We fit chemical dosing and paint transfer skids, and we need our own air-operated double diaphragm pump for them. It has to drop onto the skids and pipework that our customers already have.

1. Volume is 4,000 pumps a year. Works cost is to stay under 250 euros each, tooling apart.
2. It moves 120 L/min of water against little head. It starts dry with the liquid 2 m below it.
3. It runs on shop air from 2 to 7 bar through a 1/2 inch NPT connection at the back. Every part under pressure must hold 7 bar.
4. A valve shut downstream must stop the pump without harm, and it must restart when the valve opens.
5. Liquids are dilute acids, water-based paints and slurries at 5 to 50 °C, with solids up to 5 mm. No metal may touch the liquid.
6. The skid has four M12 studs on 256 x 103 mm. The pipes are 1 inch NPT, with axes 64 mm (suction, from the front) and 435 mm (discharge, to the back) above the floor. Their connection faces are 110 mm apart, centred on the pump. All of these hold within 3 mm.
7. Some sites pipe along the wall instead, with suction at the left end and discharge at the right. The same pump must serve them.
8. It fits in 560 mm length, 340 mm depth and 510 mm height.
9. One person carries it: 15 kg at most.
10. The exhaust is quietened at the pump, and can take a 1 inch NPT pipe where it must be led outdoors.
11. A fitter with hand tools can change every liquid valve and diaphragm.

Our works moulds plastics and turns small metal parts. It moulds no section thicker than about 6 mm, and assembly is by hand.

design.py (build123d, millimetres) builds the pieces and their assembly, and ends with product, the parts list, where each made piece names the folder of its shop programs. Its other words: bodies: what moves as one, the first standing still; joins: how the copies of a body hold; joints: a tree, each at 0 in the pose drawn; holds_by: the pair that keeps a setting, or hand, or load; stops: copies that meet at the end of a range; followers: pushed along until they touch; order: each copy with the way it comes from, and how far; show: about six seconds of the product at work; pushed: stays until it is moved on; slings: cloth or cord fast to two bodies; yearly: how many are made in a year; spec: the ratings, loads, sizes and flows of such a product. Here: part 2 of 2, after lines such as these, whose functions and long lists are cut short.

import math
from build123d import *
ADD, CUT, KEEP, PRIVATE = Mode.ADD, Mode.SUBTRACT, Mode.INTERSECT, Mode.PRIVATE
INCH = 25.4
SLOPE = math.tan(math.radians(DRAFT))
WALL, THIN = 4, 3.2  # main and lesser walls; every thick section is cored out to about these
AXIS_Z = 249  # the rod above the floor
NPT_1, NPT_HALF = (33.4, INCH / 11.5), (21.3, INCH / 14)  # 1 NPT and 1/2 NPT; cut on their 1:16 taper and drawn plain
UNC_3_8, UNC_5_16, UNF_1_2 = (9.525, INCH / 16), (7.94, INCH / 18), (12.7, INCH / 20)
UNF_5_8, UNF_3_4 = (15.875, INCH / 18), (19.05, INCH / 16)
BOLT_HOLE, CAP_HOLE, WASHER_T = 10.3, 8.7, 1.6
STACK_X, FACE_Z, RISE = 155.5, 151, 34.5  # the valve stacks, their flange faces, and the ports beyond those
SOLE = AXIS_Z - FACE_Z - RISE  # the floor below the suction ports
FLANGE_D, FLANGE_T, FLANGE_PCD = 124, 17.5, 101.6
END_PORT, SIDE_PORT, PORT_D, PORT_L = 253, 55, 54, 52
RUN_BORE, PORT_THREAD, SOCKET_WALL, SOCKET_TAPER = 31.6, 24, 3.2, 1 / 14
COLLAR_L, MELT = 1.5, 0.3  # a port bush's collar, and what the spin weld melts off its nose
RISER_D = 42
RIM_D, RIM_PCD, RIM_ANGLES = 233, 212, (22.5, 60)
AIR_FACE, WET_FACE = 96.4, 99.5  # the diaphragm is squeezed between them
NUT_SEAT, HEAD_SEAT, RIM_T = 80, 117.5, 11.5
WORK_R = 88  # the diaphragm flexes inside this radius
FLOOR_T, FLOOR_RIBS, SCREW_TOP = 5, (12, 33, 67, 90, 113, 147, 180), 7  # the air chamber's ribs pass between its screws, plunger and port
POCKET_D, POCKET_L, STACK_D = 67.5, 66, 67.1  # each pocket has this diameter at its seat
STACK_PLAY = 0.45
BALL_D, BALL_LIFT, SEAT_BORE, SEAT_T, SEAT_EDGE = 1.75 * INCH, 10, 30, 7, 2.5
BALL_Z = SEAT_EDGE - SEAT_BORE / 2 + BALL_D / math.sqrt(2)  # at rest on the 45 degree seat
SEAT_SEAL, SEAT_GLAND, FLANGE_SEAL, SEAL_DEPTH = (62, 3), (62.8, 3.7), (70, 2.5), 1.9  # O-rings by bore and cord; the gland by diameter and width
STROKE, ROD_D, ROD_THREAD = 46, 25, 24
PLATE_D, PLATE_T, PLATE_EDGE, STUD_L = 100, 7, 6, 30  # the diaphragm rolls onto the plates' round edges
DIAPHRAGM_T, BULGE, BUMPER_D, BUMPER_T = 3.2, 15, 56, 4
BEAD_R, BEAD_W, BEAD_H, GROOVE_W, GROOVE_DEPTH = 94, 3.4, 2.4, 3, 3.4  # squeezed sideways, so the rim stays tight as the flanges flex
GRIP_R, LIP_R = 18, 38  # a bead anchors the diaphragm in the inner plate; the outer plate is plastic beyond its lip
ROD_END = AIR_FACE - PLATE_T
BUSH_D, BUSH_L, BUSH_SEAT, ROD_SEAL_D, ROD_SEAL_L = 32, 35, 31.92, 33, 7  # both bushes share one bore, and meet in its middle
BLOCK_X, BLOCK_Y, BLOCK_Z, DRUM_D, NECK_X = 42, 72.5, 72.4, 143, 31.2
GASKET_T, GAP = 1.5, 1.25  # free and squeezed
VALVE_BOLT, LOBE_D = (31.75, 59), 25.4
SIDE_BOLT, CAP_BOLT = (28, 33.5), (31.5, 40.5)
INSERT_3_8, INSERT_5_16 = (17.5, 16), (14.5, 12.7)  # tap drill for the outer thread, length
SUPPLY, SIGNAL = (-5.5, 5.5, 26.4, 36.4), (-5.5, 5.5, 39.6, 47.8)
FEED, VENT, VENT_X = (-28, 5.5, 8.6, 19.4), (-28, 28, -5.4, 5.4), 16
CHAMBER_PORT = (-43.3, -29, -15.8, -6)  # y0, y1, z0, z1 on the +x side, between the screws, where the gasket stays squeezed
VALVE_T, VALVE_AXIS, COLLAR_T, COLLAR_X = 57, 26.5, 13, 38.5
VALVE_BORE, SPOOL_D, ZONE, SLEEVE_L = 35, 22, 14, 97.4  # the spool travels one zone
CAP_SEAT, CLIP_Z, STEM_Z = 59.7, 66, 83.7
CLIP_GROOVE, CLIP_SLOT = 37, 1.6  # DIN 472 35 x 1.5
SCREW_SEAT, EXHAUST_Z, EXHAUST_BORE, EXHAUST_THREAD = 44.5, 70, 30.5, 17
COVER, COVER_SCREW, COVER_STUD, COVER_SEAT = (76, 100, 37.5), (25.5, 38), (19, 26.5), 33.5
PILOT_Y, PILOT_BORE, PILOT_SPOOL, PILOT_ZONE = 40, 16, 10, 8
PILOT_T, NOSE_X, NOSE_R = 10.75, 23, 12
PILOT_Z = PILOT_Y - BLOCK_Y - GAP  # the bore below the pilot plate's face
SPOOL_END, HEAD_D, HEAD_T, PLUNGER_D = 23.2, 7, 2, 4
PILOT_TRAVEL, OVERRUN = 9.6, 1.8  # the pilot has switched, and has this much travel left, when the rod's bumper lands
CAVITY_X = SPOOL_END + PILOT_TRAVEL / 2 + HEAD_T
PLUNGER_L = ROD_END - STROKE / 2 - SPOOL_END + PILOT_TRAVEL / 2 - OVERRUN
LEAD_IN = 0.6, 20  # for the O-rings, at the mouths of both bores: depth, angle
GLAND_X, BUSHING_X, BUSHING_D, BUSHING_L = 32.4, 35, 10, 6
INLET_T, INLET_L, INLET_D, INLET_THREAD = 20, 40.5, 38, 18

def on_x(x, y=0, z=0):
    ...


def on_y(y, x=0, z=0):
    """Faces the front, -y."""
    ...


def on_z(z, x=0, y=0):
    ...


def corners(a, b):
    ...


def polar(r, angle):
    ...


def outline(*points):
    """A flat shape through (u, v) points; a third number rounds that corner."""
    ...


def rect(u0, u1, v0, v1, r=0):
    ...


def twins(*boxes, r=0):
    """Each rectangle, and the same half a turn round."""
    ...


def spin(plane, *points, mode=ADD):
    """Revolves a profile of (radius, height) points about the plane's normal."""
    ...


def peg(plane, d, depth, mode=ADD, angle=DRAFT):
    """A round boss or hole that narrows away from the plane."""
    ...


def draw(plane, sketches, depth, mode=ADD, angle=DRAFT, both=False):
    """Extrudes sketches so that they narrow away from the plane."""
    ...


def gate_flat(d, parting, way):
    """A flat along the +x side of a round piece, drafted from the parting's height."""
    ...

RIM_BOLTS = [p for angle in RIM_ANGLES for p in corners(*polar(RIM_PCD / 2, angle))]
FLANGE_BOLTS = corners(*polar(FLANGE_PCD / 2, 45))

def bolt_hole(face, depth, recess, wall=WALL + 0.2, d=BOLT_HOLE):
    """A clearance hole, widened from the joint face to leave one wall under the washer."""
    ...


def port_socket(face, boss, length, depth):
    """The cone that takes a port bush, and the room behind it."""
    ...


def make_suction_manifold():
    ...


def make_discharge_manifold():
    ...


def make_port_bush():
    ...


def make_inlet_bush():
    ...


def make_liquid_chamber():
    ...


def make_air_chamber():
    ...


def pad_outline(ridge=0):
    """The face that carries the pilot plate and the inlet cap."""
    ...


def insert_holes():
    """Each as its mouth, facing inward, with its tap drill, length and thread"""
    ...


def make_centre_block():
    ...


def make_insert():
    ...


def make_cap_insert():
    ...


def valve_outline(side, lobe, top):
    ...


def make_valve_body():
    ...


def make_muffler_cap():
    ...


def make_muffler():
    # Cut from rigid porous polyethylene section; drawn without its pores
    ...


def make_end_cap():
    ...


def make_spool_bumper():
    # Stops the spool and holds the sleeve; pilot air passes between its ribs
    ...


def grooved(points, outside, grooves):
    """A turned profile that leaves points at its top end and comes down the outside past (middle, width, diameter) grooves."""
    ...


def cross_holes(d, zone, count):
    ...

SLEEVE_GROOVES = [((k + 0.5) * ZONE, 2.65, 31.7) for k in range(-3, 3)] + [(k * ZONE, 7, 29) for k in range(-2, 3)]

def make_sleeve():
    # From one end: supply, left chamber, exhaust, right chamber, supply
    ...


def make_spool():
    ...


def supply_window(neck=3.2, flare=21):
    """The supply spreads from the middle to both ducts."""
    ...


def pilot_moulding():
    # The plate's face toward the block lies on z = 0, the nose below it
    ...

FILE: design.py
def pilot_core():
    with BuildPart() as core:
        for way in (1, -1):
            peg(on_x(way * (NOSE_X + 1), 0, PILOT_Z), PILOT_BORE - 0.05, -way * (NOSE_X + 1))
            peg(on_x(way * (NOSE_X + 0.3), 0, PILOT_Z), PILOT_BORE + 2 * LEAD_IN[0], -way * 2.4, angle=LEAD_IN[1])
    return core.part

def make_pilot_body():
    with BuildPart() as body:
        add(pilot_moulding())
        peg(on_x(-30, 0, PILOT_Z), PILOT_BORE, 60, CUT, 0)
    return body.part


PILOT_SLEEVE_D, PILOT_COLLAR, PILOT_TIP = PILOT_BORE - 0.15, (0.75 * INCH, NOSE_X + 0.1, NOSE_X + 2), NOSE_X + 3
PILOT_GROOVES = [((k + 0.5) * PILOT_ZONE, 2, 13.55) for k in range(-3, 3)] + [(k * PILOT_ZONE, 3, 13.8) for k in range(-2, 3)] + [(NOSE_X + 0.65, 1.1, 15.2)]
PILOT_HOLES = (1, PILOT_ZONE, 4)  # narrower than the cord of the O-rings that cross them


def make_pilot_sleeve():
    # From one end: exhaust, signal, supply, signal, exhaust; a DIN 471 groove at the tip
    bore, r, (collar, under, end) = PILOT_SPOOL / 2, PILOT_SLEEVE_D / 2, PILOT_COLLAR
    with BuildPart() as sleeve:
        spin(on_z(0), *grooved([(bore, PILOT_TIP), (r - 0.3, PILOT_TIP), (r, PILOT_TIP - 0.5)], PILOT_SLEEVE_D, PILOT_GROOVES), (r, -under), (collar / 2, -under), (collar / 2, -end), (bore, -end))
        for z, way in ((-end, 1), (PILOT_TIP, -1)):
            peg(on_z(z), PILOT_SPOOL + 2 * LEAD_IN[0], way * 2, CUT, LEAD_IN[1])
        cross_holes(*PILOT_HOLES)
    return sleeve.part


PILOT_LAND = PILOT_SPOOL - 0.1
PILOT_SPOOL_GROOVES = [(2 * k * PILOT_ZONE, 2, 7.5) for k in (-1, 0, 1)] + [(way * PILOT_ZONE, 12, 7) for way in (1, -1)]


def make_pilot_spool():
    top = [(0, SPOOL_END), (PILOT_LAND / 2 - 0.5, SPOOL_END), (PILOT_LAND / 2, SPOOL_END - 0.5)]
    with BuildPart() as spool:
        spin(on_z(0), *grooved(top, PILOT_LAND, PILOT_SPOOL_GROOVES), *[(r, -z) for r, z in top[::-1]])
    return spool.part


PLUNGER_PROFILE = [(0, 0), (HEAD_D / 2 - 0.3, 0), (HEAD_D / 2, 0.3), (HEAD_D / 2, HEAD_T), (PLUNGER_D / 2, HEAD_T), (PLUNGER_D / 2, PLUNGER_L - 0.5), (PLUNGER_D / 2 - 0.3, PLUNGER_L), (0, PLUNGER_L)]


def make_plunger():
    with BuildPart() as plunger:
        spin(on_z(0), *PLUNGER_PROFILE)
    return plunger.part


def make_plunger_bushing():
    with BuildPart() as bushing:
        peg(on_z(BUSHING_L), BUSHING_D - 0.25, -BUSHING_L)
        peg(on_z(0), PLUNGER_D + 0.25, BUSHING_L, CUT, 0)
        gate_flat(BUSHING_D - 0.25, BUSHING_L, -1)
    return bushing.part


def make_inlet_cap():
    # Cored from behind
    with BuildSketch() as cells:
        add(offset(pad_outline(), -3.4, mode=PRIVATE))
        with Locations(corners(*CAP_BOLT)):
            Circle(9.6, mode=CUT)
        fillet(cells.vertices(), 0.9)
    with BuildPart() as cap:
        draw(on_z(0), pad_outline(), INLET_T)
        draw(on_z(INLET_T), cells.sketch, THIN - INLET_T, CUT)
        draw(on_z(1), offset(supply_window(), 2.8, mode=PRIVATE), INLET_T - 4)
        peg(on_z(INLET_L - COLLAR_L), INLET_D - 0.6, COLLAR_L + 1 - INLET_L, angle=-0.5)
        for y in (-26, -8, 8, 26):
            draw(on_z(1), rect(-40, 40, y - 1.3, y + 1.3), INLET_T - 5)
        draw(on_z(0), supply_window(), INLET_T - 6, CUT)
        port_socket(on_z(INLET_L), INLET_D, INLET_THREAD, INLET_L - COLLAR_L - THIN)
        with Locations(corners(*CAP_BOLT)):
            bolt_hole(on_z(0), INLET_T, 13.4, d=CAP_HOLE)
    return cap.part


def gasket(shape, windows, holes):
    with BuildPart() as sheet:
        with BuildSketch():
            add(shape)
            add(windows, mode=CUT)
            for d, places in holes:
                with Locations(places):
                    Circle(d / 2, mode=CUT)
        extrude(amount=GASKET_T)
    return sheet.part


def make_valve_gasket():
    return gasket(valve_outline(NECK_X, LOBE_D, BLOCK_Z), [rect(*VENT, 1), *twins(FEED, (*SUPPLY[:2], 22.6, SUPPLY[3]), SIGNAL, r=1)], [(BOLT_HOLE, corners(*VALVE_BOLT))])


def make_pilot_gasket():
    return gasket(pad_outline(), [rect(-CAVITY_X, CAVITY_X, -13, 13, 1), *twins(SUPPLY, SIGNAL, r=1)], [(CAP_HOLE, corners(*CAP_BOLT))])


def make_inlet_gasket():
    return gasket(pad_outline(), [supply_window()], [(CAP_HOLE, corners(*CAP_BOLT))])


def make_chamber_gasket():
    r = DRUM_D / 2 - 0.5
    return gasket(Face(Wire.make_circle(r)), [rect(*CHAMBER_PORT, 2)], [(ROD_D + 2, [(0, 0)]), (7, [(PILOT_Y, 0)]), (BOLT_HOLE, corners(*SIDE_BOLT))])


def make_diaphragm():
    # Solid thermoplastic vulcanisate, 40 Shore D, which needs no fabric; drawn at mid-stroke
    t, hub, inner, outer = DIAPHRAGM_T / 2, UNF_1_2[0] / 2, PLATE_D / 2 + 1, WORK_R - 3
    a, b, tip = BEAD_R - BEAD_W / 2, BEAD_R + BEAD_W / 2, t + BEAD_H
    rim = [(a, t), (a, tip, 1.4), (b, tip, 1.4), (b, t), (RIM_D / 2, t)]
    grip = [(GRIP_R - 1.7, -t), (GRIP_R - 1.6, -tip, 0.3), (GRIP_R + 1.6, -tip, 0.3), (GRIP_R + 1.7, -t)]
    ridge = [(LIP_R + 2, t), (LIP_R + 3, t + 0.6, 0.8), (LIP_R + 4, t)]  # seals under the outer plate's lip
    air = [(hub, -t), *grip, (inner + 1, -t, 9.7), (inner + 9, BULGE - t, 9), (outer - 9, BULGE - t, 9), (outer - 1, -t, 7.2), *[(p[0], -p[1], *p[2:]) for p in rim]]
    wet = [(hub, t), *ridge, (inner - 0.9, t, 6.5), (inner + 7.1, BULGE + t, 12.2), (outer - 7.1, BULGE + t, 12.2), (outer + 0.9, t, 4), *rim]
    with BuildPart() as diaphragm:  # the convolution has 7 to spare at full stroke
        spin(on_z(0), *air, *wet[::-1])
        with Locations(RIM_BOLTS):
            peg(on_z(-t), BOLT_HOLE, DIAPHRAGM_T, CUT, 0)
    return diaphragm.part


def make_inner_plate():
    # Its face to the diaphragm lies on z = 0; its flat back carries the rod bumper and strikes the plunger
    r, groove = PLATE_D / 2, BEAD_H + 0.2
    with BuildPart() as plate:
        spin(on_z(0), (0, 0), (GRIP_R - 1.9, 0), (GRIP_R - 1.7, groove, 0.3), (GRIP_R + 1.7, groove, 0.3), (GRIP_R + 1.9, 0), (r - 0.08, 0, PLATE_EDGE - 1.5), (r, PLATE_T), (0, PLATE_T))
        peg(on_z(PLATE_T), UNF_1_2[0] + 1.3, -PLATE_T, CUT, 3)
    return plate.part


CORE_R, CORE_T, CORE_HUB, CORE_AF, CORE_H, COVER_T = 46, 5.5, 11, 27, 17, 3.6  # the disc thickens to carry 10.5 kN


def hexagon(af):
    return outline(*[polar(af / math.sqrt(3), 60 * k) for k in range(6)])


def make_plate_stud():
    # The steel heart of the outer plate, with a 1/2-20 stud
    with BuildPart() as stud:
        d = UNF_1_2[0] / 2
        spin(on_z(0), (0, -STUD_L), (d - 1, -STUD_L), (d, 1 - STUD_L), (d, 0), (LIP_R, 0), (LIP_R, 2), (CORE_R, 2, 1.5), (CORE_R, CORE_T, 1.5), (CORE_AF / 2 - 1, CORE_HUB), (0, CORE_HUB))
        draw(on_z(CORE_T), hexagon(CORE_AF), CORE_H - CORE_T)
    return stud.part


def make_outer_plate():
    r, top = PLATE_D / 2, CORE_T + COVER_T
    with BuildPart() as plate:
        spin(on_z(0), (0, 0), (r - 0.1, 0, PLATE_EDGE), (r, PLATE_EDGE + 0.3), (r - 0.1, top - 0.6, 2), (CORE_AF / 2 - 1, CORE_HUB + COVER_T), (0, CORE_HUB + COVER_T))
        draw(on_z(top), hexagon(CORE_AF + 2 * COVER_T + 0.7), CORE_H - CORE_T)
        add(make_plate_stud(), mode=CUT)
    return plate.part


ROD_LAND, ROD_HOLE = ROD_D - 0.07, 30


def make_rod():
    with BuildPart() as rod:
        r, tap = ROD_LAND / 2, UNF_1_2[0] / 2
        end = [(0, ROD_END - ROD_HOLE - 3.4), (5.7, ROD_END - ROD_HOLE), (5.7, ROD_END - ROD_THREAD), (tap, ROD_END - ROD_THREAD), (tap, ROD_END), (r - 1, ROD_END), (r, ROD_END - 3)]
        spin(on_z(0), *end, *[(u, -v) for u, v in end[::-1]])
    return rod.part


def ring(bore, outside, length):
    with BuildPart() as part:
        spin(on_z(0), (bore / 2, 0), (outside / 2, 0), (outside / 2, length), (bore / 2, length))
    return part.part


def make_rod_bumper():
    return ring(ROD_D - 0.5, BUMPER_D, BUMPER_T)  # stretched over the rod


def make_seat():
    # Flat underneath; its O-ring is stretched onto the spigot, and the retainer closes the gland
    r, bore, (gland, width), disc = STACK_D / 2, SEAT_BORE / 2, SEAT_GLAND, 5.2
    with BuildPart() as seat:
        spin(on_z(0), (bore + 0.15, 0), (r - 0.3, 0), (r, 0.5), (r - 0.04, SEAT_T - width), (gland / 2 + 0.03, SEAT_T - width), (gland / 2 - 0.03, SEAT_T),
             (gland / 2 - 3, SEAT_T), (gland / 2 - 3.3, disc, 0.8), (bore + disc - SEAT_EDGE, disc), (bore, SEAT_EDGE))
    return seat.part


def make_retainer():
    # A cage whose four fingers guide the ball and stop its lift
    r, top, guide = STACK_D / 2, POCKET_L - SEAT_T - STACK_PLAY, BALL_D / 2 + 0.5
    stop = BALL_Z - SEAT_T + BALL_LIFT + BALL_D / math.sqrt(2)  # where the 45 degree faces would meet the axis
    with BuildPart() as finger:
        draw(on_z(top), rect(11, r - 2, -2.1, 2.1), 4 - top)
        draw(on_y(5), outline((guide + 0.4, 0), (guide, stop - guide), (5, stop - 5), (5, top), (r, top), (r, 0)), 10, KEEP, 0)
    with BuildPart() as retainer:
        spin(on_z(0), (r - 3.8, 0), (r, 0), (r - 0.55, top, 0.5), (RISER_D / 2, top), (RISER_D / 2 + 0.1, top - 3.6), (r - 4.35, top - 3.6, 1.5))
        with PolarLocations(0, 4):
            add(finger.part)
        gate_flat(STACK_D, 0, 1)
    return retainer.part

# Bought parts
def o_ring(bore, cord):
    return Torus((bore + cord) / 2, cord / 2)


def hex_bolt(d, length, af, head):
    with BuildPart() as bolt:
        draw(on_z(0), hexagon(af), head, angle=0)
        spin(on_z(0), (0, 0), (af, 0), (af, head - 0.29 * af), (af / 2 - 0.1, head), (0, head), mode=KEEP)
        spin(on_z(0), (0, 0), (d / 2, 0), (d / 2, 1 - length), (d / 2 - 1, -length), (0, -length))
    return bolt.part


def socket_screw(length, countersunk=False):
    """3/8-16; the origin is under a cap head, or on top of a countersunk one."""
    r = UNC_3_8[0] / 2
    head, top, key = ([(0, 0), (9.85, 0), (r, -5.85)], 0, 5.56) if countersunk else ([(0, 9.5), (7.15, 9.5, 1), (7.15, 0), (r, 0)], 9.5, 7.94)
    with BuildPart() as screw:
        spin(on_z(0), *head, (r, 1 - length), (r - 1, -length), (0, -length))
        draw(on_z(top), hexagon(key), -4.5, CUT, 0)
    return screw.part


def flange_nut():
    with BuildPart() as nut:
        draw(on_z(0), hexagon(14.3), 8.8, angle=0)
        spin(on_z(0), (0, 0), (12, 0), (12, 6), (7, 8.8), (0, 8.8), mode=KEEP)
        spin(on_z(0), (0, 0), (9.5, 0), (9.5, 1), (7, 2.6), (0, 2.6))
        peg(on_z(0), UNC_3_8[0], 8.8, CUT, 0)
    return nut.part


def tapping_screw():
    with BuildPart() as screw:
        spin(on_z(0), (0, 3.4), (4, 3.4, 1.8), (4, 0), (2.1, 0), (2.1, -41.6), (0.4, -45), (0, -45))
        draw(on_z(3.4), [rect(-2.2, 2.2, -0.5, 0.5), rect(-0.5, 0.5, -2.2, 2.2)], -2, CUT, 0)
    return screw.part


def circlip(groove, width, lug, gap, t):
    """Sprung into its groove; width and lug reach outward from a shaft, and are negative in a bore."""
    r = groove / 2
    with BuildPart() as part:
        with BuildSketch():
            Circle(max(r, r + lug))
            Circle(min(r, r + lug), mode=CUT)
            with BuildSketch(mode=CUT):
                Circle(max(r + width, r + lug) + (lug > 0))
                Circle(min(r + width, r + lug) - (lug < 0), mode=CUT)
                add(rect(-gap / 2 - abs(lug), gap / 2 + abs(lug), -2 * r, 0), mode=CUT)
            add(rect(-gap / 2, gap / 2, -2 * r, 0), mode=CUT)
            across = (gap + abs(lug)) / 2
            with Locations([(x, -math.sqrt((r + lug / 2) ** 2 - across**2)) for x in (-across, across)]):
                Circle(abs(lug) * 0.22, mode=CUT)
        extrude(amount=t)
    return part.part


def toothed_ring():
    # A spring clip whose teeth flex against the bore
    with BuildPart() as part:
        with BuildSketch():
            with PolarLocations(4, 6):
                Rectangle(3, 2.6)
            Circle(4)
            Circle(BUSHING_D / 2 + 0.12, mode=KEEP)
            Circle(2.8, mode=CUT)
        extrude(amount=0.4)
    return part.part


def rod_seal():
    """A U-cup with its lips toward +z."""
    a, b = ROD_D / 2, ROD_SEAL_D / 2
    with BuildPart() as seal:
        spin(on_z(0), (a + 0.2, 0), (b - 0.1, 0), (b, 2), (b + 0.4, 4.2), (b - 0.8, 5), ((a + b) / 2, 2.7), (a + 0.8, 5), (a - 0.4, 4.2), (a, 2))
    return seal.part


PLUG_L, PLUG_SUNK = 16, 1  # wedged in the taper of the unused end ports, 17 deep


def pipe_plug():
    with BuildPart() as plug:
        spin(on_z(0), (0, 0), (NPT_1[0] / 2, 0), (NPT_1[0] / 2, 1.5 - PLUG_L), (NPT_1[0] / 2 - 1.5, -PLUG_L), (0, -PLUG_L))
        draw(on_z(0), hexagon(15.9), -11, CUT, 0)
    return plug.part


# Places; each pair is left (-x) then right, but the valve bore's ends are bottom then top
CENTRE = Pos(0, 0, AXIS_Z)
SIDES = [CENTRE * Rot(Y=180), CENTRE]
OUTWARD = [side * Location(on_x(0)) for side in SIDES]
VALVE = CENTRE * Location(on_y(-BLOCK_Y - GAP))
BORE = CENTRE * Pos(0, -BLOCK_Y - GAP - VALVE_AXIS)
BORE_ENDS = [BORE * Rot(Y=180), BORE]
REAR = CENTRE * Location(Plane((0, BLOCK_Y, 0), (-1, 0, 0), (0, 1, 0)))
PILOT = OUTWARD[1] * Pos(PILOT_Y, 0)
PILOT_ENDS = [out * Pos(PILOT_Y, 0) for out in OUTWARD]
SUCTION, DISCHARGE = CENTRE * Pos(Z=-FACE_Z - RISE) * Rot(Y=180), CENTRE * Pos(Z=FACE_Z + RISE)
PORTS = [SUCTION * Location(on_x(END_PORT)), DISCHARGE * Location(on_x(END_PORT)), SUCTION * Location(on_y(-SIDE_PORT)), DISCHARGE * Rot(Z=180) * Location(on_y(-SIDE_PORT))]
STACKS = [CENTRE * Pos(x, 0, z) for z in (-FACE_Z, FACE_Z - POCKET_L) for x in (-STACK_X, STACK_X)]
FLANGES = [CENTRE * Pos(x, 0, way * FACE_Z) * Rot(X=90 - 90 * way) for way in (-1, 1) for x in (-STACK_X, STACK_X)]
FLANGE_PLACES = [flange * Pos(u, v) for flange in FLANGES for u, v in FLANGE_BOLTS]
RIM_PLACES = [out * Pos(u, v) for out in OUTWARD for u, v in RIM_BOLTS]
SIDE_PLACES = [out * Pos(u, v) for out in OUTWARD for u, v in corners(*SIDE_BOLT)]
FLANGE_SEAT = FLANGE_T - 26 * SLOPE
SQUEEZE = (GAP - GASKET_T) / 2
INLET_Z = 2 * GAP + PILOT_T
FLIP = Rot(X=180)

if __name__ == "__main__":
    liquid_chamber, air_chamber, chamber_gasket = make_liquid_chamber(), make_air_chamber(), make_chamber_gasket()
    diaphragm, inner_plate, outer_plate, plate_stud, rod_bumper = make_diaphragm(), make_inner_plate(), make_outer_plate(), make_plate_stud(), make_rod_bumper()
    seat, retainer, ball, port_bush = make_seat(), make_retainer(), Sphere(BALL_D / 2), make_port_bush()
    end_cap, spool_bumper, plunger, bushing = make_end_cap(), make_spool_bumper(), make_plunger(), make_plunger_bushing()
    seat_seal, flange_seal, valve_seal = o_ring(*SEAT_SEAL), o_ring(*FLANGE_SEAL), o_ring(31.5, 2)
    sleeve_seal, spool_seal, plunger_seal = o_ring(13, 1.5), o_ring(7, 1.5), o_ring(4, 2)
    flange_bolt, rim_bolt, cap_bolt = hex_bolt(UNC_3_8[0], 2 * INCH, 14.3, 6), hex_bolt(UNC_3_8[0], 2.25 * INCH, 14.3, 6), hex_bolt(UNC_5_16[0], 1.75 * INCH, 12.7, 5.2)
    valve_screw, side_screw, cover_screw, nut = socket_screw(2.5 * INCH), socket_screw(0.875 * INCH, True), tapping_screw(), flange_nut()
    washer, valve_washer, cap_washer = ring(10.3, 20.6, WASHER_T), ring(9.9, 15.9, WASHER_T), ring(8.7, 17.5, WASHER_T)
    insert, cap_insert = make_insert(), make_cap_insert()
    bush, cup, bore_clip, tooth_ring, plug = ring(ROD_D, BUSH_D, BUSH_L), rod_seal(), circlip(CLIP_GROOVE, -3.4, -5.4, 6.8, 1.5), toothed_ring(), pipe_plug()
    assembly = Compound(children=[
        SUCTION * make_suction_manifold(),  # Suction manifold-1
        DISCHARGE * make_discharge_manifold(),  # Discharge manifold-1
        *[port * port_bush for port in PORTS],  # Port bush
        *[port * Pos(Z=-PLUG_SUNK) * plug for port in PORTS[:2]],  # Pipe plug
        *[CENTRE * Rot(Z=turn) * liquid_chamber for turn in (180, 0)],  # Liquid chamber
        *[side * air_chamber for side in SIDES],  # Air chamber
        CENTRE * make_centre_block(),  # Centre block-1
        *[out * Pos(Z=BLOCK_X + SQUEEZE) * chamber_gasket for out in OUTWARD],  # Chamber gasket
        *[out * bush for out in OUTWARD],  # Rod bush
        *[out * Pos(Z=BLOCK_X - ROD_SEAL_L) * cup for out in OUTWARD],  # Rod seal
        OUTWARD[1] * make_rod(),  # Rod-1
        *[out * Pos(Z=ROD_END - BUMPER_T) * rod_bumper for out in OUTWARD],  # Rod bumper
        *[out * Pos(Z=AIR_FACE) * FLIP * inner_plate for out in OUTWARD],  # Inner plate
        *[out * Pos(Z=(AIR_FACE + WET_FACE) / 2) * diaphragm for out in OUTWARD],  # Diaphragm
        *[out * Pos(Z=WET_FACE) * plate_stud for out in OUTWARD],  # Plate stud
        *[out * Pos(Z=WET_FACE) * outer_plate for out in OUTWARD],  # Outer plate
        *[stack * seat for stack in STACKS],  # Seat
        *[stack * Pos(Z=SEAT_T - SEAT_GLAND[1] + SEAT_SEAL[1] / 2) * seat_seal for stack in STACKS],  # Seat O-ring
        *[stack * Pos(Z=BALL_Z) * ball for stack in STACKS],  # Ball
        *[stack * Pos(Z=SEAT_T) * retainer for stack in STACKS],  # Retainer
        *[flange * Pos(Z=-SEAL_DEPTH / 2) * flange_seal for flange in FLANGES],  # Flange O-ring
        VALVE * Pos(Z=SQUEEZE - GAP) * make_valve_gasket(),  # Valve gasket-1
        VALVE * make_valve_body(),  # Valve body-1
        BORE * make_sleeve(),  # Sleeve-1
        *[BORE * Pos(Z=z) * valve_seal for z, _, _ in SLEEVE_GROOVES[:6]],  # Valve O-ring
        *[end * Pos(Z=CAP_SEAT + 1.35) * valve_seal for end in BORE_ENDS],  # Valve O-ring
        BORE * Pos(Z=-ZONE / 2) * make_spool(),  # Spool-1
        *[end * spool_bumper for end in BORE_ENDS],  # Spool bumper
        *[end * end_cap for end in BORE_ENDS],  # End cap
        *[end * Pos(Z=CLIP_Z) * Rot(Z=180) * bore_clip for end in BORE_ENDS],  # Bore circlip
        VALVE * Pos(Z=VALVE_T) * make_muffler(),  # Muffler-1
        VALVE * Pos(Z=VALVE_T) * make_muffler_cap(),  # Muffler cap-1
        REAR * Pos(Z=SQUEEZE) * make_pilot_gasket(),  # Pilot gasket-1
        REAR * Pos(Z=GAP) * make_pilot_body(),  # Pilot body-1
        PILOT * make_pilot_sleeve(),  # Pilot sleeve-1
        *[PILOT * Pos(Z=z) * sleeve_seal for z, _, _ in PILOT_GROOVES[:6]],  # Pilot sleeve O-ring
        PILOT * Pos(Z=NOSE_X + 0.15) * Rot(Z=90) * circlip(15.2, 2.2, 3.7, 3.3, 1),  # Shaft circlip-1
        PILOT * Pos(Z=-PILOT_TRAVEL / 2) * make_pilot_spool(),  # Pilot spool-1
        *[PILOT * Pos(Z=z - PILOT_TRAVEL / 2) * spool_seal for z, _, _ in PILOT_SPOOL_GROOVES[:3]],  # Pilot spool O-ring
        *[end * Pos(Z=SPOOL_END + way * PILOT_TRAVEL / 2) * plunger for end, way in zip(PILOT_ENDS, (1, -1))],  # Plunger
        *[end * Pos(Z=(GLAND_X + BUSHING_X) / 2) * plunger_seal for end in PILOT_ENDS],  # Plunger O-ring
        *[end * Pos(Z=BUSHING_X) * bushing for end in PILOT_ENDS],  # Plunger bushing
        *[end * Pos(Z=BUSHING_X + BUSHING_L) * tooth_ring for end in PILOT_ENDS],  # Toothed ring
        REAR * Pos(Z=INLET_Z - GAP + SQUEEZE) * make_inlet_gasket(),  # Inlet gasket-1
        REAR * Pos(Z=INLET_Z) * make_inlet_cap(),  # Inlet cap-1
        REAR * Pos(Z=INLET_Z + INLET_L) * make_inlet_bush(),  # Inlet bush-1
        *[place * Pos(Z=FLANGE_SEAT + WASHER_T) * flange_bolt for place in FLANGE_PLACES],  # Flange bolt
        *[place * Pos(Z=HEAD_SEAT + WASHER_T) * rim_bolt for place in RIM_PLACES],  # Rim bolt
        *[place * Pos(Z=FLANGE_SEAT) * washer for place in FLANGE_PLACES],  # Washer
        *[place * Pos(Z=HEAD_SEAT) * washer for place in RIM_PLACES],  # Washer
        *[place * Pos(Z=-FLANGE_SEAT) * FLIP * nut for place in FLANGE_PLACES],  # Nut
        *[place * Pos(Z=NUT_SEAT) * FLIP * nut for place in RIM_PLACES],  # Nut
        *[place * Pos(Z=BLOCK_X + GAP + SCREW_TOP) * side_screw for place in SIDE_PLACES],  # Chamber screw
        *[place * Pos(Z=BLOCK_X) * FLIP * insert for place in SIDE_PLACES],  # Insert
        *[VALVE * Pos(u, v, -GAP) * FLIP * insert for u, v in corners(*VALVE_BOLT)],  # Insert
        *[VALVE * Pos(u, v, SCREW_SEAT) * valve_washer for u, v in corners(*VALVE_BOLT)],  # Valve washer
        *[VALVE * Pos(u, v, SCREW_SEAT + WASHER_T) * valve_screw for u, v in corners(*VALVE_BOLT)],  # Valve screw
        *[VALVE * Pos(u, v, VALVE_T + COVER_SEAT) * cover_screw for u, v in corners(*COVER_SCREW)],  # Cover screw
        *[REAR * Pos(u, v) * FLIP * cap_insert for u, v in corners(*CAP_BOLT)],  # Cap insert
        *[REAR * Pos(u, v, INLET_Z + INLET_T) * cap_washer for u, v in corners(*CAP_BOLT)],  # Cap washer
        *[REAR * Pos(u, v, INLET_Z + INLET_T + WASHER_T) * cap_bolt for u, v in corners(*CAP_BOLT)],  # Cap bolt
    ])


def copies(name, first, last=None):
    return [f"{name}-{n}" for n in range(first, (last or first) + 1)]


def thread(size, start, end, male=False):
    return {"male": male, "d": size[0], "pitch": round(size[1], 3), "from": list(start), "to": list(end)}


def made(material, finish, **more):
    return {"material": material, "finish": finish, **more}


def steel(name, size=None, start=0, end=0, male=True):
    return {"bought": name, "material": "stainless steel 304", "finish": "stainless steel", "threads": [thread(size, (0, 0, start), (0, 0, end), male)] if size else []}


def clip(name):
    return {"bought": name, "material": "stainless spring steel 301", "finish": "stainless steel", "flexible": True}


def nitrile(name):
    return {"bought": name, "material": "rubber NBR", "finish": "black rubber"}


def put(names, way, travel, **more):
    return {"put": [names] if isinstance(names, str) else names, "from": list(way), "travel": travel, **more}


UP, DOWN, FRONT, BACK, LEFT, RIGHT = (0, 0, 1), (0, 0, -1), (0, -1, 0), (0, 1, 0), (-1, 0, 0), (1, 0, 0)
WHITE, GREY, RUBBER, BRIGHT = "#e9e7df plastic", "#d4d4cf plastic", "black rubber", "stainless steel"
MADE = {
    "Suction manifold": made("PP-GF30", WHITE),
    "Discharge manifold": made("PP-GF30", WHITE),
    "Port bush": made("PP", WHITE, threads=[thread(NPT_1, (0, 0, 0), (0, 0, -COLLAR_L - PORT_THREAD))]),
    "Liquid chamber": made("PP-GF30", WHITE),
    "Seat": made("PP", WHITE),
    "Retainer": made("PP", WHITE),
    "Outer plate": made("PP", WHITE),
    "Spool bumper": made("PP", WHITE),
    "Air chamber": made("PP-GF30", GREY),
    "Centre block": made("PP-GF30", GREY, threads=[thread(size, mouth.origin, mouth.offset(length + 3).origin) for mouth, _, length, size in insert_holes()]),
    "Valve body": made("PP-GF30", GREY, threads=[thread(NPT_1, (0, 0, EXHAUST_Z), (0, 0, EXHAUST_Z - EXHAUST_THREAD))]),
    "Muffler cap": made("PP-GF30", GREY),
    "Inlet cap": made("PP-GF30", GREY),
    "Inlet bush": made("PP", GREY, threads=[thread(NPT_HALF, (0, 0, 0), (0, 0, -COLLAR_L - INLET_THREAD))]),
    "Pilot body": made("HDPE", GREY),
    "End cap": made("HDPE", GREY),
    "Muffler": made("HDPE", WHITE),
    "Plunger bushing": made("acetal (POM)", WHITE),
    "Diaphragm": made("TPE", RUBBER),
    "Rod bumper": made("rubber NBR", RUBBER),
    "Valve gasket": made("rubber NBR", RUBBER),
    "Pilot gasket": made("rubber NBR", RUBBER),
    "Inlet gasket": made("rubber NBR", RUBBER),
    "Chamber gasket": made("rubber NBR", RUBBER),
    "Inner plate": made("aluminium A380", "aluminium"),
    "Plate stud": made("stainless steel 304", BRIGHT, threads=[thread(UNF_1_2, (0, 0, -STUD_L), (0, 0, -8), True)]),
    "Rod": made("stainless steel 420", BRIGHT, threads=[thread(UNF_1_2, (0, 0, way * ROD_END), (0, 0, way * (ROD_END - ROD_THREAD))) for way in (1, -1)]),
    "Sleeve": made("stainless steel 420", BRIGHT),
    "Spool": made("stainless steel 420", BRIGHT),
    "Pilot sleeve": made("brass C360", "brass"),
    "Insert": made("brass C360", "brass", threads=[thread(size, (0, 0, 0), (0, 0, INSERT_3_8[1]), male) for size, male in ((UNC_3_8, False), (UNF_3_4, True))]),
    "Cap insert": made("brass C360", "brass", threads=[thread(size, (0, 0, 0), (0, 0, INSERT_5_16[1]), male) for size, male in ((UNC_5_16, False), (UNF_5_8, True))]),
    "Pilot spool": made("stainless steel 303", BRIGHT),
    "Plunger": made("stainless steel 304", BRIGHT),
}
BOUGHT = {
    "Ball": nitrile("solid nitrile check ball 1 3/4 inch"),
    "Seat O-ring": nitrile("ORING 62x3"),
    "Flange O-ring": nitrile("ORING 70x2.5"),
    "Valve O-ring": nitrile("ORING 31.5x2"),
    "Pilot sleeve O-ring": nitrile("ORING 13x1.5"),
    "Pilot spool O-ring": nitrile("ORING 7x1.5"),
    "Plunger O-ring": nitrile("ORING 4x2"),
    "Rod seal": nitrile("U-cup rod seal 25 x 33 x 5, nitrile"),
    "Rod bush": {"bought": "sintered bronze bush 25 x 32 x 35", "material": "sintered bronze", "finish": "bronze"},
    "Pipe plug": {"bought": "socket pipe plug 1 NPT, polypropylene", "material": "PP", "finish": WHITE, "threads": [thread(NPT_1, (0, 0, 0), (0, 0, -PLUG_L), True)]},
    "Flange bolt": steel("hex bolt 3/8-16 x 2, stainless", UNC_3_8, -INCH, -2 * INCH),
    "Rim bolt": steel("hex bolt 3/8-16 x 2 1/4, stainless", UNC_3_8, -1.25 * INCH, -2.25 * INCH),
    "Cap bolt": steel("hex bolt 5/16-18 x 1 3/4, stainless", UNC_5_16, -0.875 * INCH, -1.75 * INCH),
    "Valve screw": steel("socket cap screw 3/8-16 x 2 1/2, stainless", UNC_3_8, -1.25 * INCH, -2.5 * INCH),
    "Chamber screw": steel("countersunk socket screw 3/8-16 x 7/8, stainless", UNC_3_8, -6, -0.875 * INCH),
    "Cover screw": {"bought": "TAPPING 4.2x45", "finish": BRIGHT},
    "Nut": steel("serrated flange nut 3/8-16, stainless", UNC_3_8, 0, 8.8, False),
    "Washer": steel("flat washer 3/8 SAE, stainless"),
    "Valve washer": steel("flat washer AN960 3/8, stainless"),
    "Cap washer": steel("flat washer 5/16 SAE, stainless"),
    "Bore circlip": clip("bore circlip DIN 472 35 x 1.5, groove 37 x 1.6"),
    "Shaft circlip": clip("shaft circlip DIN 471 16 x 1, groove 15.2 x 1.1"),
    "Toothed ring": clip("push-in toothed retaining ring for a 10 bore, stainless"),
}


def sideways(name, numbers, first):
    """Fasteners in the waist of the pump come from the front or the back, then along their axis."""
    places = FLANGE_PLACES + RIM_PLACES
    return [{"put": [f"{name}-{n}" for n in range(numbers[0], numbers[1] + 1) if places[n - 1].position.Y * y > 0], "path": [list(first), [0, 150 * y, 0]]} for y in (-1, 1)]


def block_steps(n, way):
    """What goes into one side of the centre block."""
    return [put(copies("Insert", 4 * n - 3, 4 * n), way, 20), *[put(f"{name}-{n}", way, 40) for name in ("Rod bush", "Rod seal", "Plunger O-ring", "Plunger bushing", "Toothed ring")]]


def chamber_steps(n, way):
    return [put(f"Chamber gasket-{n}", way, 40), put(f"Air chamber-{n}", way, 60), put(copies("Chamber screw", 4 * n - 3, 4 * n), way, 80)]


def diaphragm_steps(n, way):
    rim = (8 * n + 9, 8 * n + 16)
    return [*[put(f"{name}-{n}", way, 40) for name in ("Rod bumper", "Inner plate", "Diaphragm")],
            {"group": f"plate {n}", "steps": [{"put": [f"Plate stud-{n}"]}, put(f"Outer plate-{n}", way, 20)]}, put(f"@plate {n}", way, 50),  # moulded over the stud, not slid on
            put(f"Liquid chamber-{n}", way, 60), put(copies("Washer", *rim), way, 80), put(copies("Rim bolt", 8 * n - 7, 8 * n), way, 130), *sideways("Nut", rim, [-19 * v for v in way])]


def manifold_steps(name, n, way, stack):
    bolts = (4 * n - 3, 4 * n + 4)
    bushes = [put(f"Port bush-{k + 1}", [round(v) for v in Plane(PORTS[k]).z_dir], 35) for k in (n // 2, n // 2 + 2)]
    seats = [{"group": f"seat {k}", "steps": [{"put": [f"Seat-{k}"]}, put(f"Seat O-ring-{k}", UP, 10)]} for k in (n, n + 1)]
    valves = [put(part.format(k), way, 80) for part in (*stack, "Flange O-ring-{}") for k in (n, n + 1)]
    return [{"group": name, "steps": [{"put": [f"{name}-1"]}, *bushes]}, *seats, *valves, put(f"@{name}", way, 30),
            *sideways("Washer", bolts, way), *sideways("Nut", bolts, [-v for v in way]), *sideways("Flange bolt", bolts, [52 * v for v in way])]


ROD_PARTS = ["Rod-1", *[f"{name}-{n}" for name in ("Rod bumper", "Inner plate", "Plate stud", "Outer plate") for n in (1, 2)]]
BORE_Y = -BLOCK_Y - GAP - VALVE_AXIS
HALF = STROKE / 2
BAR_RATING = 7

product = {
    "name": "Air-operated double diaphragm pump, 1 inch",
    "yearly": 4000,
    "pieces": {**{name: {"folder": name.lower().replace(" ", "_"), **piece} for name, piece in MADE.items()}, **BOUGHT},

    # The plungers are loose pins that air pressure holds against the pilot spool; they move as one body with it
    "bodies": {"frame": ["Centre block-1"], "rod": ROD_PARTS, "pilot": ["Pilot spool-1", *copies("Pilot spool O-ring", 1, 3), *copies("Plunger", 1, 2)], "spool": ["Spool-1"],
               **{f"ball {n}": [f"Ball-{n}"] for n in range(1, 5)}},
    "joins": [*[[name, "Centre block-1", "press"] for name in copies("Rod bush", 1, 2)],
              *[[name, "Centre block-1", "clamp"] for name in copies("Toothed ring", 1, 2)],
              *[[f"Outer plate-{n}", f"Plate stud-{n}", "overmould"] for n in (1, 2)],
              *[[f"Port bush-{n}", f"{name} manifold-1", "weld"] for n, name in enumerate(("Suction", "Discharge") * 2, 1)], ["Inlet bush-1", "Inlet cap-1", "weld"]],
    "joints": [
        {"name": "stroke", "type": "slide", "on": "frame", "moves": "rod", "at": [0, 0, AXIS_Z], "axis": RIGHT, "range": [-HALF, HALF], "holds_by": "load"},
        {"name": "pilot", "type": "slide", "on": "frame", "moves": "pilot", "at": [0, PILOT_Y, AXIS_Z], "axis": RIGHT, "range": [0, PILOT_TRAVEL]},
        {"name": "spool", "type": "slide", "on": "frame", "moves": "spool", "at": [0, BORE_Y, AXIS_Z], "axis": UP, "range": [0, ZONE], "holds_by": "load"},
        *[{"name": f"ball {n}", "type": "slide", "on": "frame", "moves": f"ball {n}", "at": list((stack * Pos(Z=BALL_Z)).position), "axis": UP, "range": [0, BALL_LIFT], "holds_by": "load"} for n, stack in enumerate(STACKS, 1)],
    ],
    "stops": [
        {"joint": "stroke", "at": HALF, "between": ["Rod bumper-1", "Air chamber-1"]}, {"joint": "stroke", "at": -HALF, "between": ["Rod bumper-2", "Air chamber-2"]},
        {"joint": "pilot", "at": 0, "between": ["Plunger-1", "Centre block-1"]}, {"joint": "pilot", "at": PILOT_TRAVEL, "between": ["Plunger-2", "Centre block-1"]},
        {"joint": "spool", "at": 0, "between": ["Spool-1", "Spool bumper-1"]}, {"joint": "spool", "at": ZONE, "between": ["Spool-1", "Spool bumper-2"]},
        *[{"joint": f"ball {n}", "at": lift, "between": [f"Ball-{n}", f"{stop}-{n}"]} for n in range(1, 5) for lift, stop in ((0, "Seat"), (BALL_LIFT, "Retainer"))],
    ],
    "followers": [{"joint": "pilot", "between": ["Plunger-1", "Inner plate-1"], "pushed": True}, {"joint": "pilot", "between": ["Plunger-2", "Inner plate-2"], "pushed": True}],
    "slings": [[f"Diaphragm-{n}", "frame", "rod"] for n in (1, 2)],
    "order": [
        {"put": ["Centre block-1"]}, put(copies("Insert", 9, 12), FRONT, 20), put(copies("Cap insert", 1, 4), BACK, 20), *block_steps(1, LEFT), *block_steps(2, RIGHT),
        {"put": ["Plunger-1"], "path": [[PLUNGER_L, 0, 0], [0, 40, 0]]}, {"put": ["Plunger-2"], "path": [[PILOT_TRAVEL - PLUNGER_L, 0, 0], [0, 40, 0]]},
        {"group": "pilot valve", "steps": [
            {"group": "pilot core", "steps": [{"put": ["Pilot spool-1"]}, put(copies("Pilot spool O-ring", 1, 3), RIGHT, 45)]},
            {"group": "pilot liner", "steps": [{"put": ["Pilot sleeve-1"]}, put(copies("Pilot sleeve O-ring", 1, 6), RIGHT, 50), put("@pilot core", LEFT, 50)]},
            {"put": ["Pilot body-1"]}, put("@pilot liner", LEFT, 55), put("Shaft circlip-1", RIGHT, 10)]},
        put("Pilot gasket-1", BACK, 10), put("@pilot valve", BACK, 50, aside={"Plunger-2": [PILOT_TRAVEL, 0, 0]}),
        {"group": "inlet", "steps": [{"put": ["Inlet cap-1"]}, put("Inlet bush-1", BACK, 25)]},
        put("Inlet gasket-1", BACK, 10), put("@inlet", BACK, 20), put(copies("Cap washer", 1, 4), BACK, 10), put(copies("Cap bolt", 1, 4), BACK, 50),
        {"group": "air valve", "steps": [
            {"group": "liner", "steps": [{"put": ["Sleeve-1"]}, put(copies("Valve O-ring", 1, 6), UP, 90), put("Spool-1", UP, 100)]},
            *[{"group": f"end {n}", "steps": [{"put": [f"End cap-{n}"]}, put(f"Valve O-ring-{n + 6}", way, 10)]} for n, way in ((1, UP), (2, DOWN))],
            {"put": ["Valve body-1"]}, put("@liner", UP, 130),
            *[put(name, way, 30) for n, way in ((1, DOWN), (2, UP)) for name in (f"Spool bumper-{n}", f"@end {n}", f"Bore circlip-{n}")],
            put("Muffler-1", FRONT, 20), put("Muffler cap-1", FRONT, 40), put(copies("Cover screw", 1, 4), FRONT, 50)]},
        put("Valve gasket-1", FRONT, 10), put("@air valve", FRONT, 20), put(copies("Valve washer", 1, 4), FRONT, 20), put(copies("Valve screw", 1, 4), FRONT, 80),
        *chamber_steps(1, LEFT), *chamber_steps(2, RIGHT), put("Rod-1", RIGHT, 190), *diaphragm_steps(1, LEFT), *diaphragm_steps(2, RIGHT),
        *manifold_steps("Suction manifold", 1, DOWN, ("Retainer-{}", "Ball-{}", "@seat {}")),
        *manifold_steps("Discharge manifold", 3, UP, ("@seat {}", "Ball-{}", "Retainer-{}")),
        put("Pipe plug-1", LEFT, 35), put("Pipe plug-2", RIGHT, 35),
    ],
    "show": [
        {"move": {"stroke": HALF - 9, "ball 1": BALL_LIFT, "ball 4": BALL_LIFT}, "seconds": 0.6, "steady": True},
        {"move": {"stroke": HALF}, "seconds": 1.3, "steady": True},
        {"move": {"spool": ZONE, "ball 1": 0, "ball 4": 0}, "seconds": 0.3},
        {"move": {"stroke": 9 - HALF, "ball 2": BALL_LIFT, "ball 3": BALL_LIFT}, "seconds": 1.3, "steady": True},
        {"move": {"stroke": -HALF}, "seconds": 1.3, "steady": True},
        {"move": {"spool": 0, "ball 2": 0, "ball 3": 0}, "seconds": 0.3},
        {"move": {"stroke": 0, "ball 1": BALL_LIFT, "ball 4": BALL_LIFT}, "seconds": 0.9, "steady": True},
        {"move": {"ball 1": 0, "ball 4": 0}, "seconds": 0.3},
    ],
    "spec": {
        "size": [2 * END_PORT, 300, 462],
        "mates": [["Port bush-3", "1 NPT"], ["Port bush-4", "1 NPT"], ["Inlet bush-1", "1/2 NPT"]],
        "loads": [{"in": name, "bar": BAR_RATING} for name in ("Discharge manifold-1", "Liquid chamber-1", "Liquid chamber-2", "Air chamber-1", "Air chamber-2", "Valve body-1", "Inlet cap-1")],
        "work": [{"drive": "stroke", "by": "fluid", "out": "pilot", "travel": PILOT_TRAVEL - OVERRUN}],
        "flows": [
            {"of": "water", "bar": BAR_RATING, "in": [0, 5 - SIDE_PORT, SOLE], "out": [0, SIDE_PORT - 5, 2 * AXIS_Z - SOLE],
             "open": {f"ball {n}": BALL_LIFT for n in range(1, 5)}, "shut": {f"ball {n}": 0 for n in range(1, 5)}},
            *[{"of": "air", "bar": BAR_RATING, "in": [0, BLOCK_Y + INLET_Z + INLET_L - 5, AXIS_Z], "out": [way * 65, -40, AXIS_Z], "open": {"spool": fed}, "shut": {"spool": ZONE - fed}} for way, fed in ((1, 0), (-1, ZONE))],
        ],
    },
}
